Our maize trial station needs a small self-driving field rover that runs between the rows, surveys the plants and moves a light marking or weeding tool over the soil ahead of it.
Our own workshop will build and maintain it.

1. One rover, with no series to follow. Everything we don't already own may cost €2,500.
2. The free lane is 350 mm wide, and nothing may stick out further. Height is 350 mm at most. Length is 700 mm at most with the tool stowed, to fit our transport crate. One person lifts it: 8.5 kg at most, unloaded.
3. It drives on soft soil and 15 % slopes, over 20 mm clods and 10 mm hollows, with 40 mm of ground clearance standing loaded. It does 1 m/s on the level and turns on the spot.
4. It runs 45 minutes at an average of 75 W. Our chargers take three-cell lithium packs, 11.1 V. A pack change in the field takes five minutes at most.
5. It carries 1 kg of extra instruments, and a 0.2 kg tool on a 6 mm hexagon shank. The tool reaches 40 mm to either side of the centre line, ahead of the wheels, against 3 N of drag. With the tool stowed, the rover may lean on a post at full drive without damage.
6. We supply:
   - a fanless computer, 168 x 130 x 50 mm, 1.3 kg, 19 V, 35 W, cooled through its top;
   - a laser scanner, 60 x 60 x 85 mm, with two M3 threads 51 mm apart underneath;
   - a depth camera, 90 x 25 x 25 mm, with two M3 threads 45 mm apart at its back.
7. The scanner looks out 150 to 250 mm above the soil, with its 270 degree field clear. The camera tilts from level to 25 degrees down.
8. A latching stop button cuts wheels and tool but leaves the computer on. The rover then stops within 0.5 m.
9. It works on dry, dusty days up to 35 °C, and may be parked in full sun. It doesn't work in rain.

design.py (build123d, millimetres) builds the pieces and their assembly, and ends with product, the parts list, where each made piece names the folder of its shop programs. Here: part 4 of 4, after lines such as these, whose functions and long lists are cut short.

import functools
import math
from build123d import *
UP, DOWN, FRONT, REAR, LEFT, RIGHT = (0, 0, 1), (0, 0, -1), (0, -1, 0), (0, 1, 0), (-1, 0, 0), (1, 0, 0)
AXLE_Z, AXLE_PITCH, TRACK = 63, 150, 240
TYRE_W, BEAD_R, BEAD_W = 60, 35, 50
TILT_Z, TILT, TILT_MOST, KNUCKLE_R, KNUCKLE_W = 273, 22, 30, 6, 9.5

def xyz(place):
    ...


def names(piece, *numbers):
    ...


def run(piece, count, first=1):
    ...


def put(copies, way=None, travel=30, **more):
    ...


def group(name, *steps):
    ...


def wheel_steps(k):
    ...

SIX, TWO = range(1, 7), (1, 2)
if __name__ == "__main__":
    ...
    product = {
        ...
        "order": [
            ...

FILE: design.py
            group("top plate", put("Top plate-1"), put(run("Clamping pad", 4), DOWN, 6), put("Stop button-1", UP, 30), put("Stop button nut-1", DOWN, 30),
                  put("Antenna mast-1", UP, 10), put("Mast screw-1", DOWN, 12), put("Antenna-1", UP, 12),
                  group("camera foot", put("Camera foot-1"), put(names("Foot nut", 1, 3), FRONT, 12), put(names("Foot nut", 2, 4), REAR, 12)), put("@camera foot", UP, 10), put(run("Foot screw", 4), DOWN, 10),
                  group("stem", put("Camera stem-1"), put("Stem insert-1", REAR, 10)), put("@stem", UP, 25), put("Stem washer-1", FRONT, 8), put("Stem screw-1", FRONT, 25),
                  group("camera", put(["Depth camera-1", "Camera glass-1"]), put("Camera head-1", xyz(Vector(REAR).rotate(Axis.X, TILT)), 10),
                        put(run("Camera screw", 2), xyz(Vector(REAR).rotate(Axis.X, TILT)), 12), put("Camera plug-1", LEFT, 12)),
                  put("@camera", UP, 25), put("Tilt washer-2", RIGHT, 6), put("Tilt screw-1", RIGHT, 34), put("Tilt washer-1", LEFT, 12), put("Tilt nut-1", LEFT, 12)),
            put("@top plate", UP, 20), put(run("Plate nut", 4), UP, 12),
            *[step for k in SIX for step in wheel_steps(k)],
            put("Battery-1", REAR, 160), group("door", put("Battery door-1"), put("Door pad-1", FRONT, 8)), put("@door", REAR, 20), put(run("Door screw", 2), REAR, 30),
        ],
        "show": [
            {"move": {"roll": 400, "lidar mirror": 720}, "seconds": 1.6},
            {"move": {"left shoulder": 64, "right shoulder": 50, "camera tilt": 8, "lidar mirror": 1080}, "seconds": 1},
            {"move": {"left shoulder": 62, "right shoulder": 4, "lidar mirror": 1440}, "seconds": 0.8},
            {"move": {"left shoulder": 16, "right shoulder": 48, "lidar mirror": 1800}, "seconds": 0.9},
            {"move": {"left shoulder": 0, "right shoulder": 0, "camera tilt": 0, "swing 1": 12, "swing 4": 8, "lidar mirror": 2160}, "seconds": 0.9},
            {"move": {"roll": 700, "swing 1": 0, "swing 4": 0, "lidar mirror": 2880}, "seconds": 1.2},
        ],
        "spec": {
            "grams": 7500,
            "size": [TRACK + TYRE_W, None, None], "volts": 11.1, "watts": 75, "run_hours": 0.75,
        },
    }
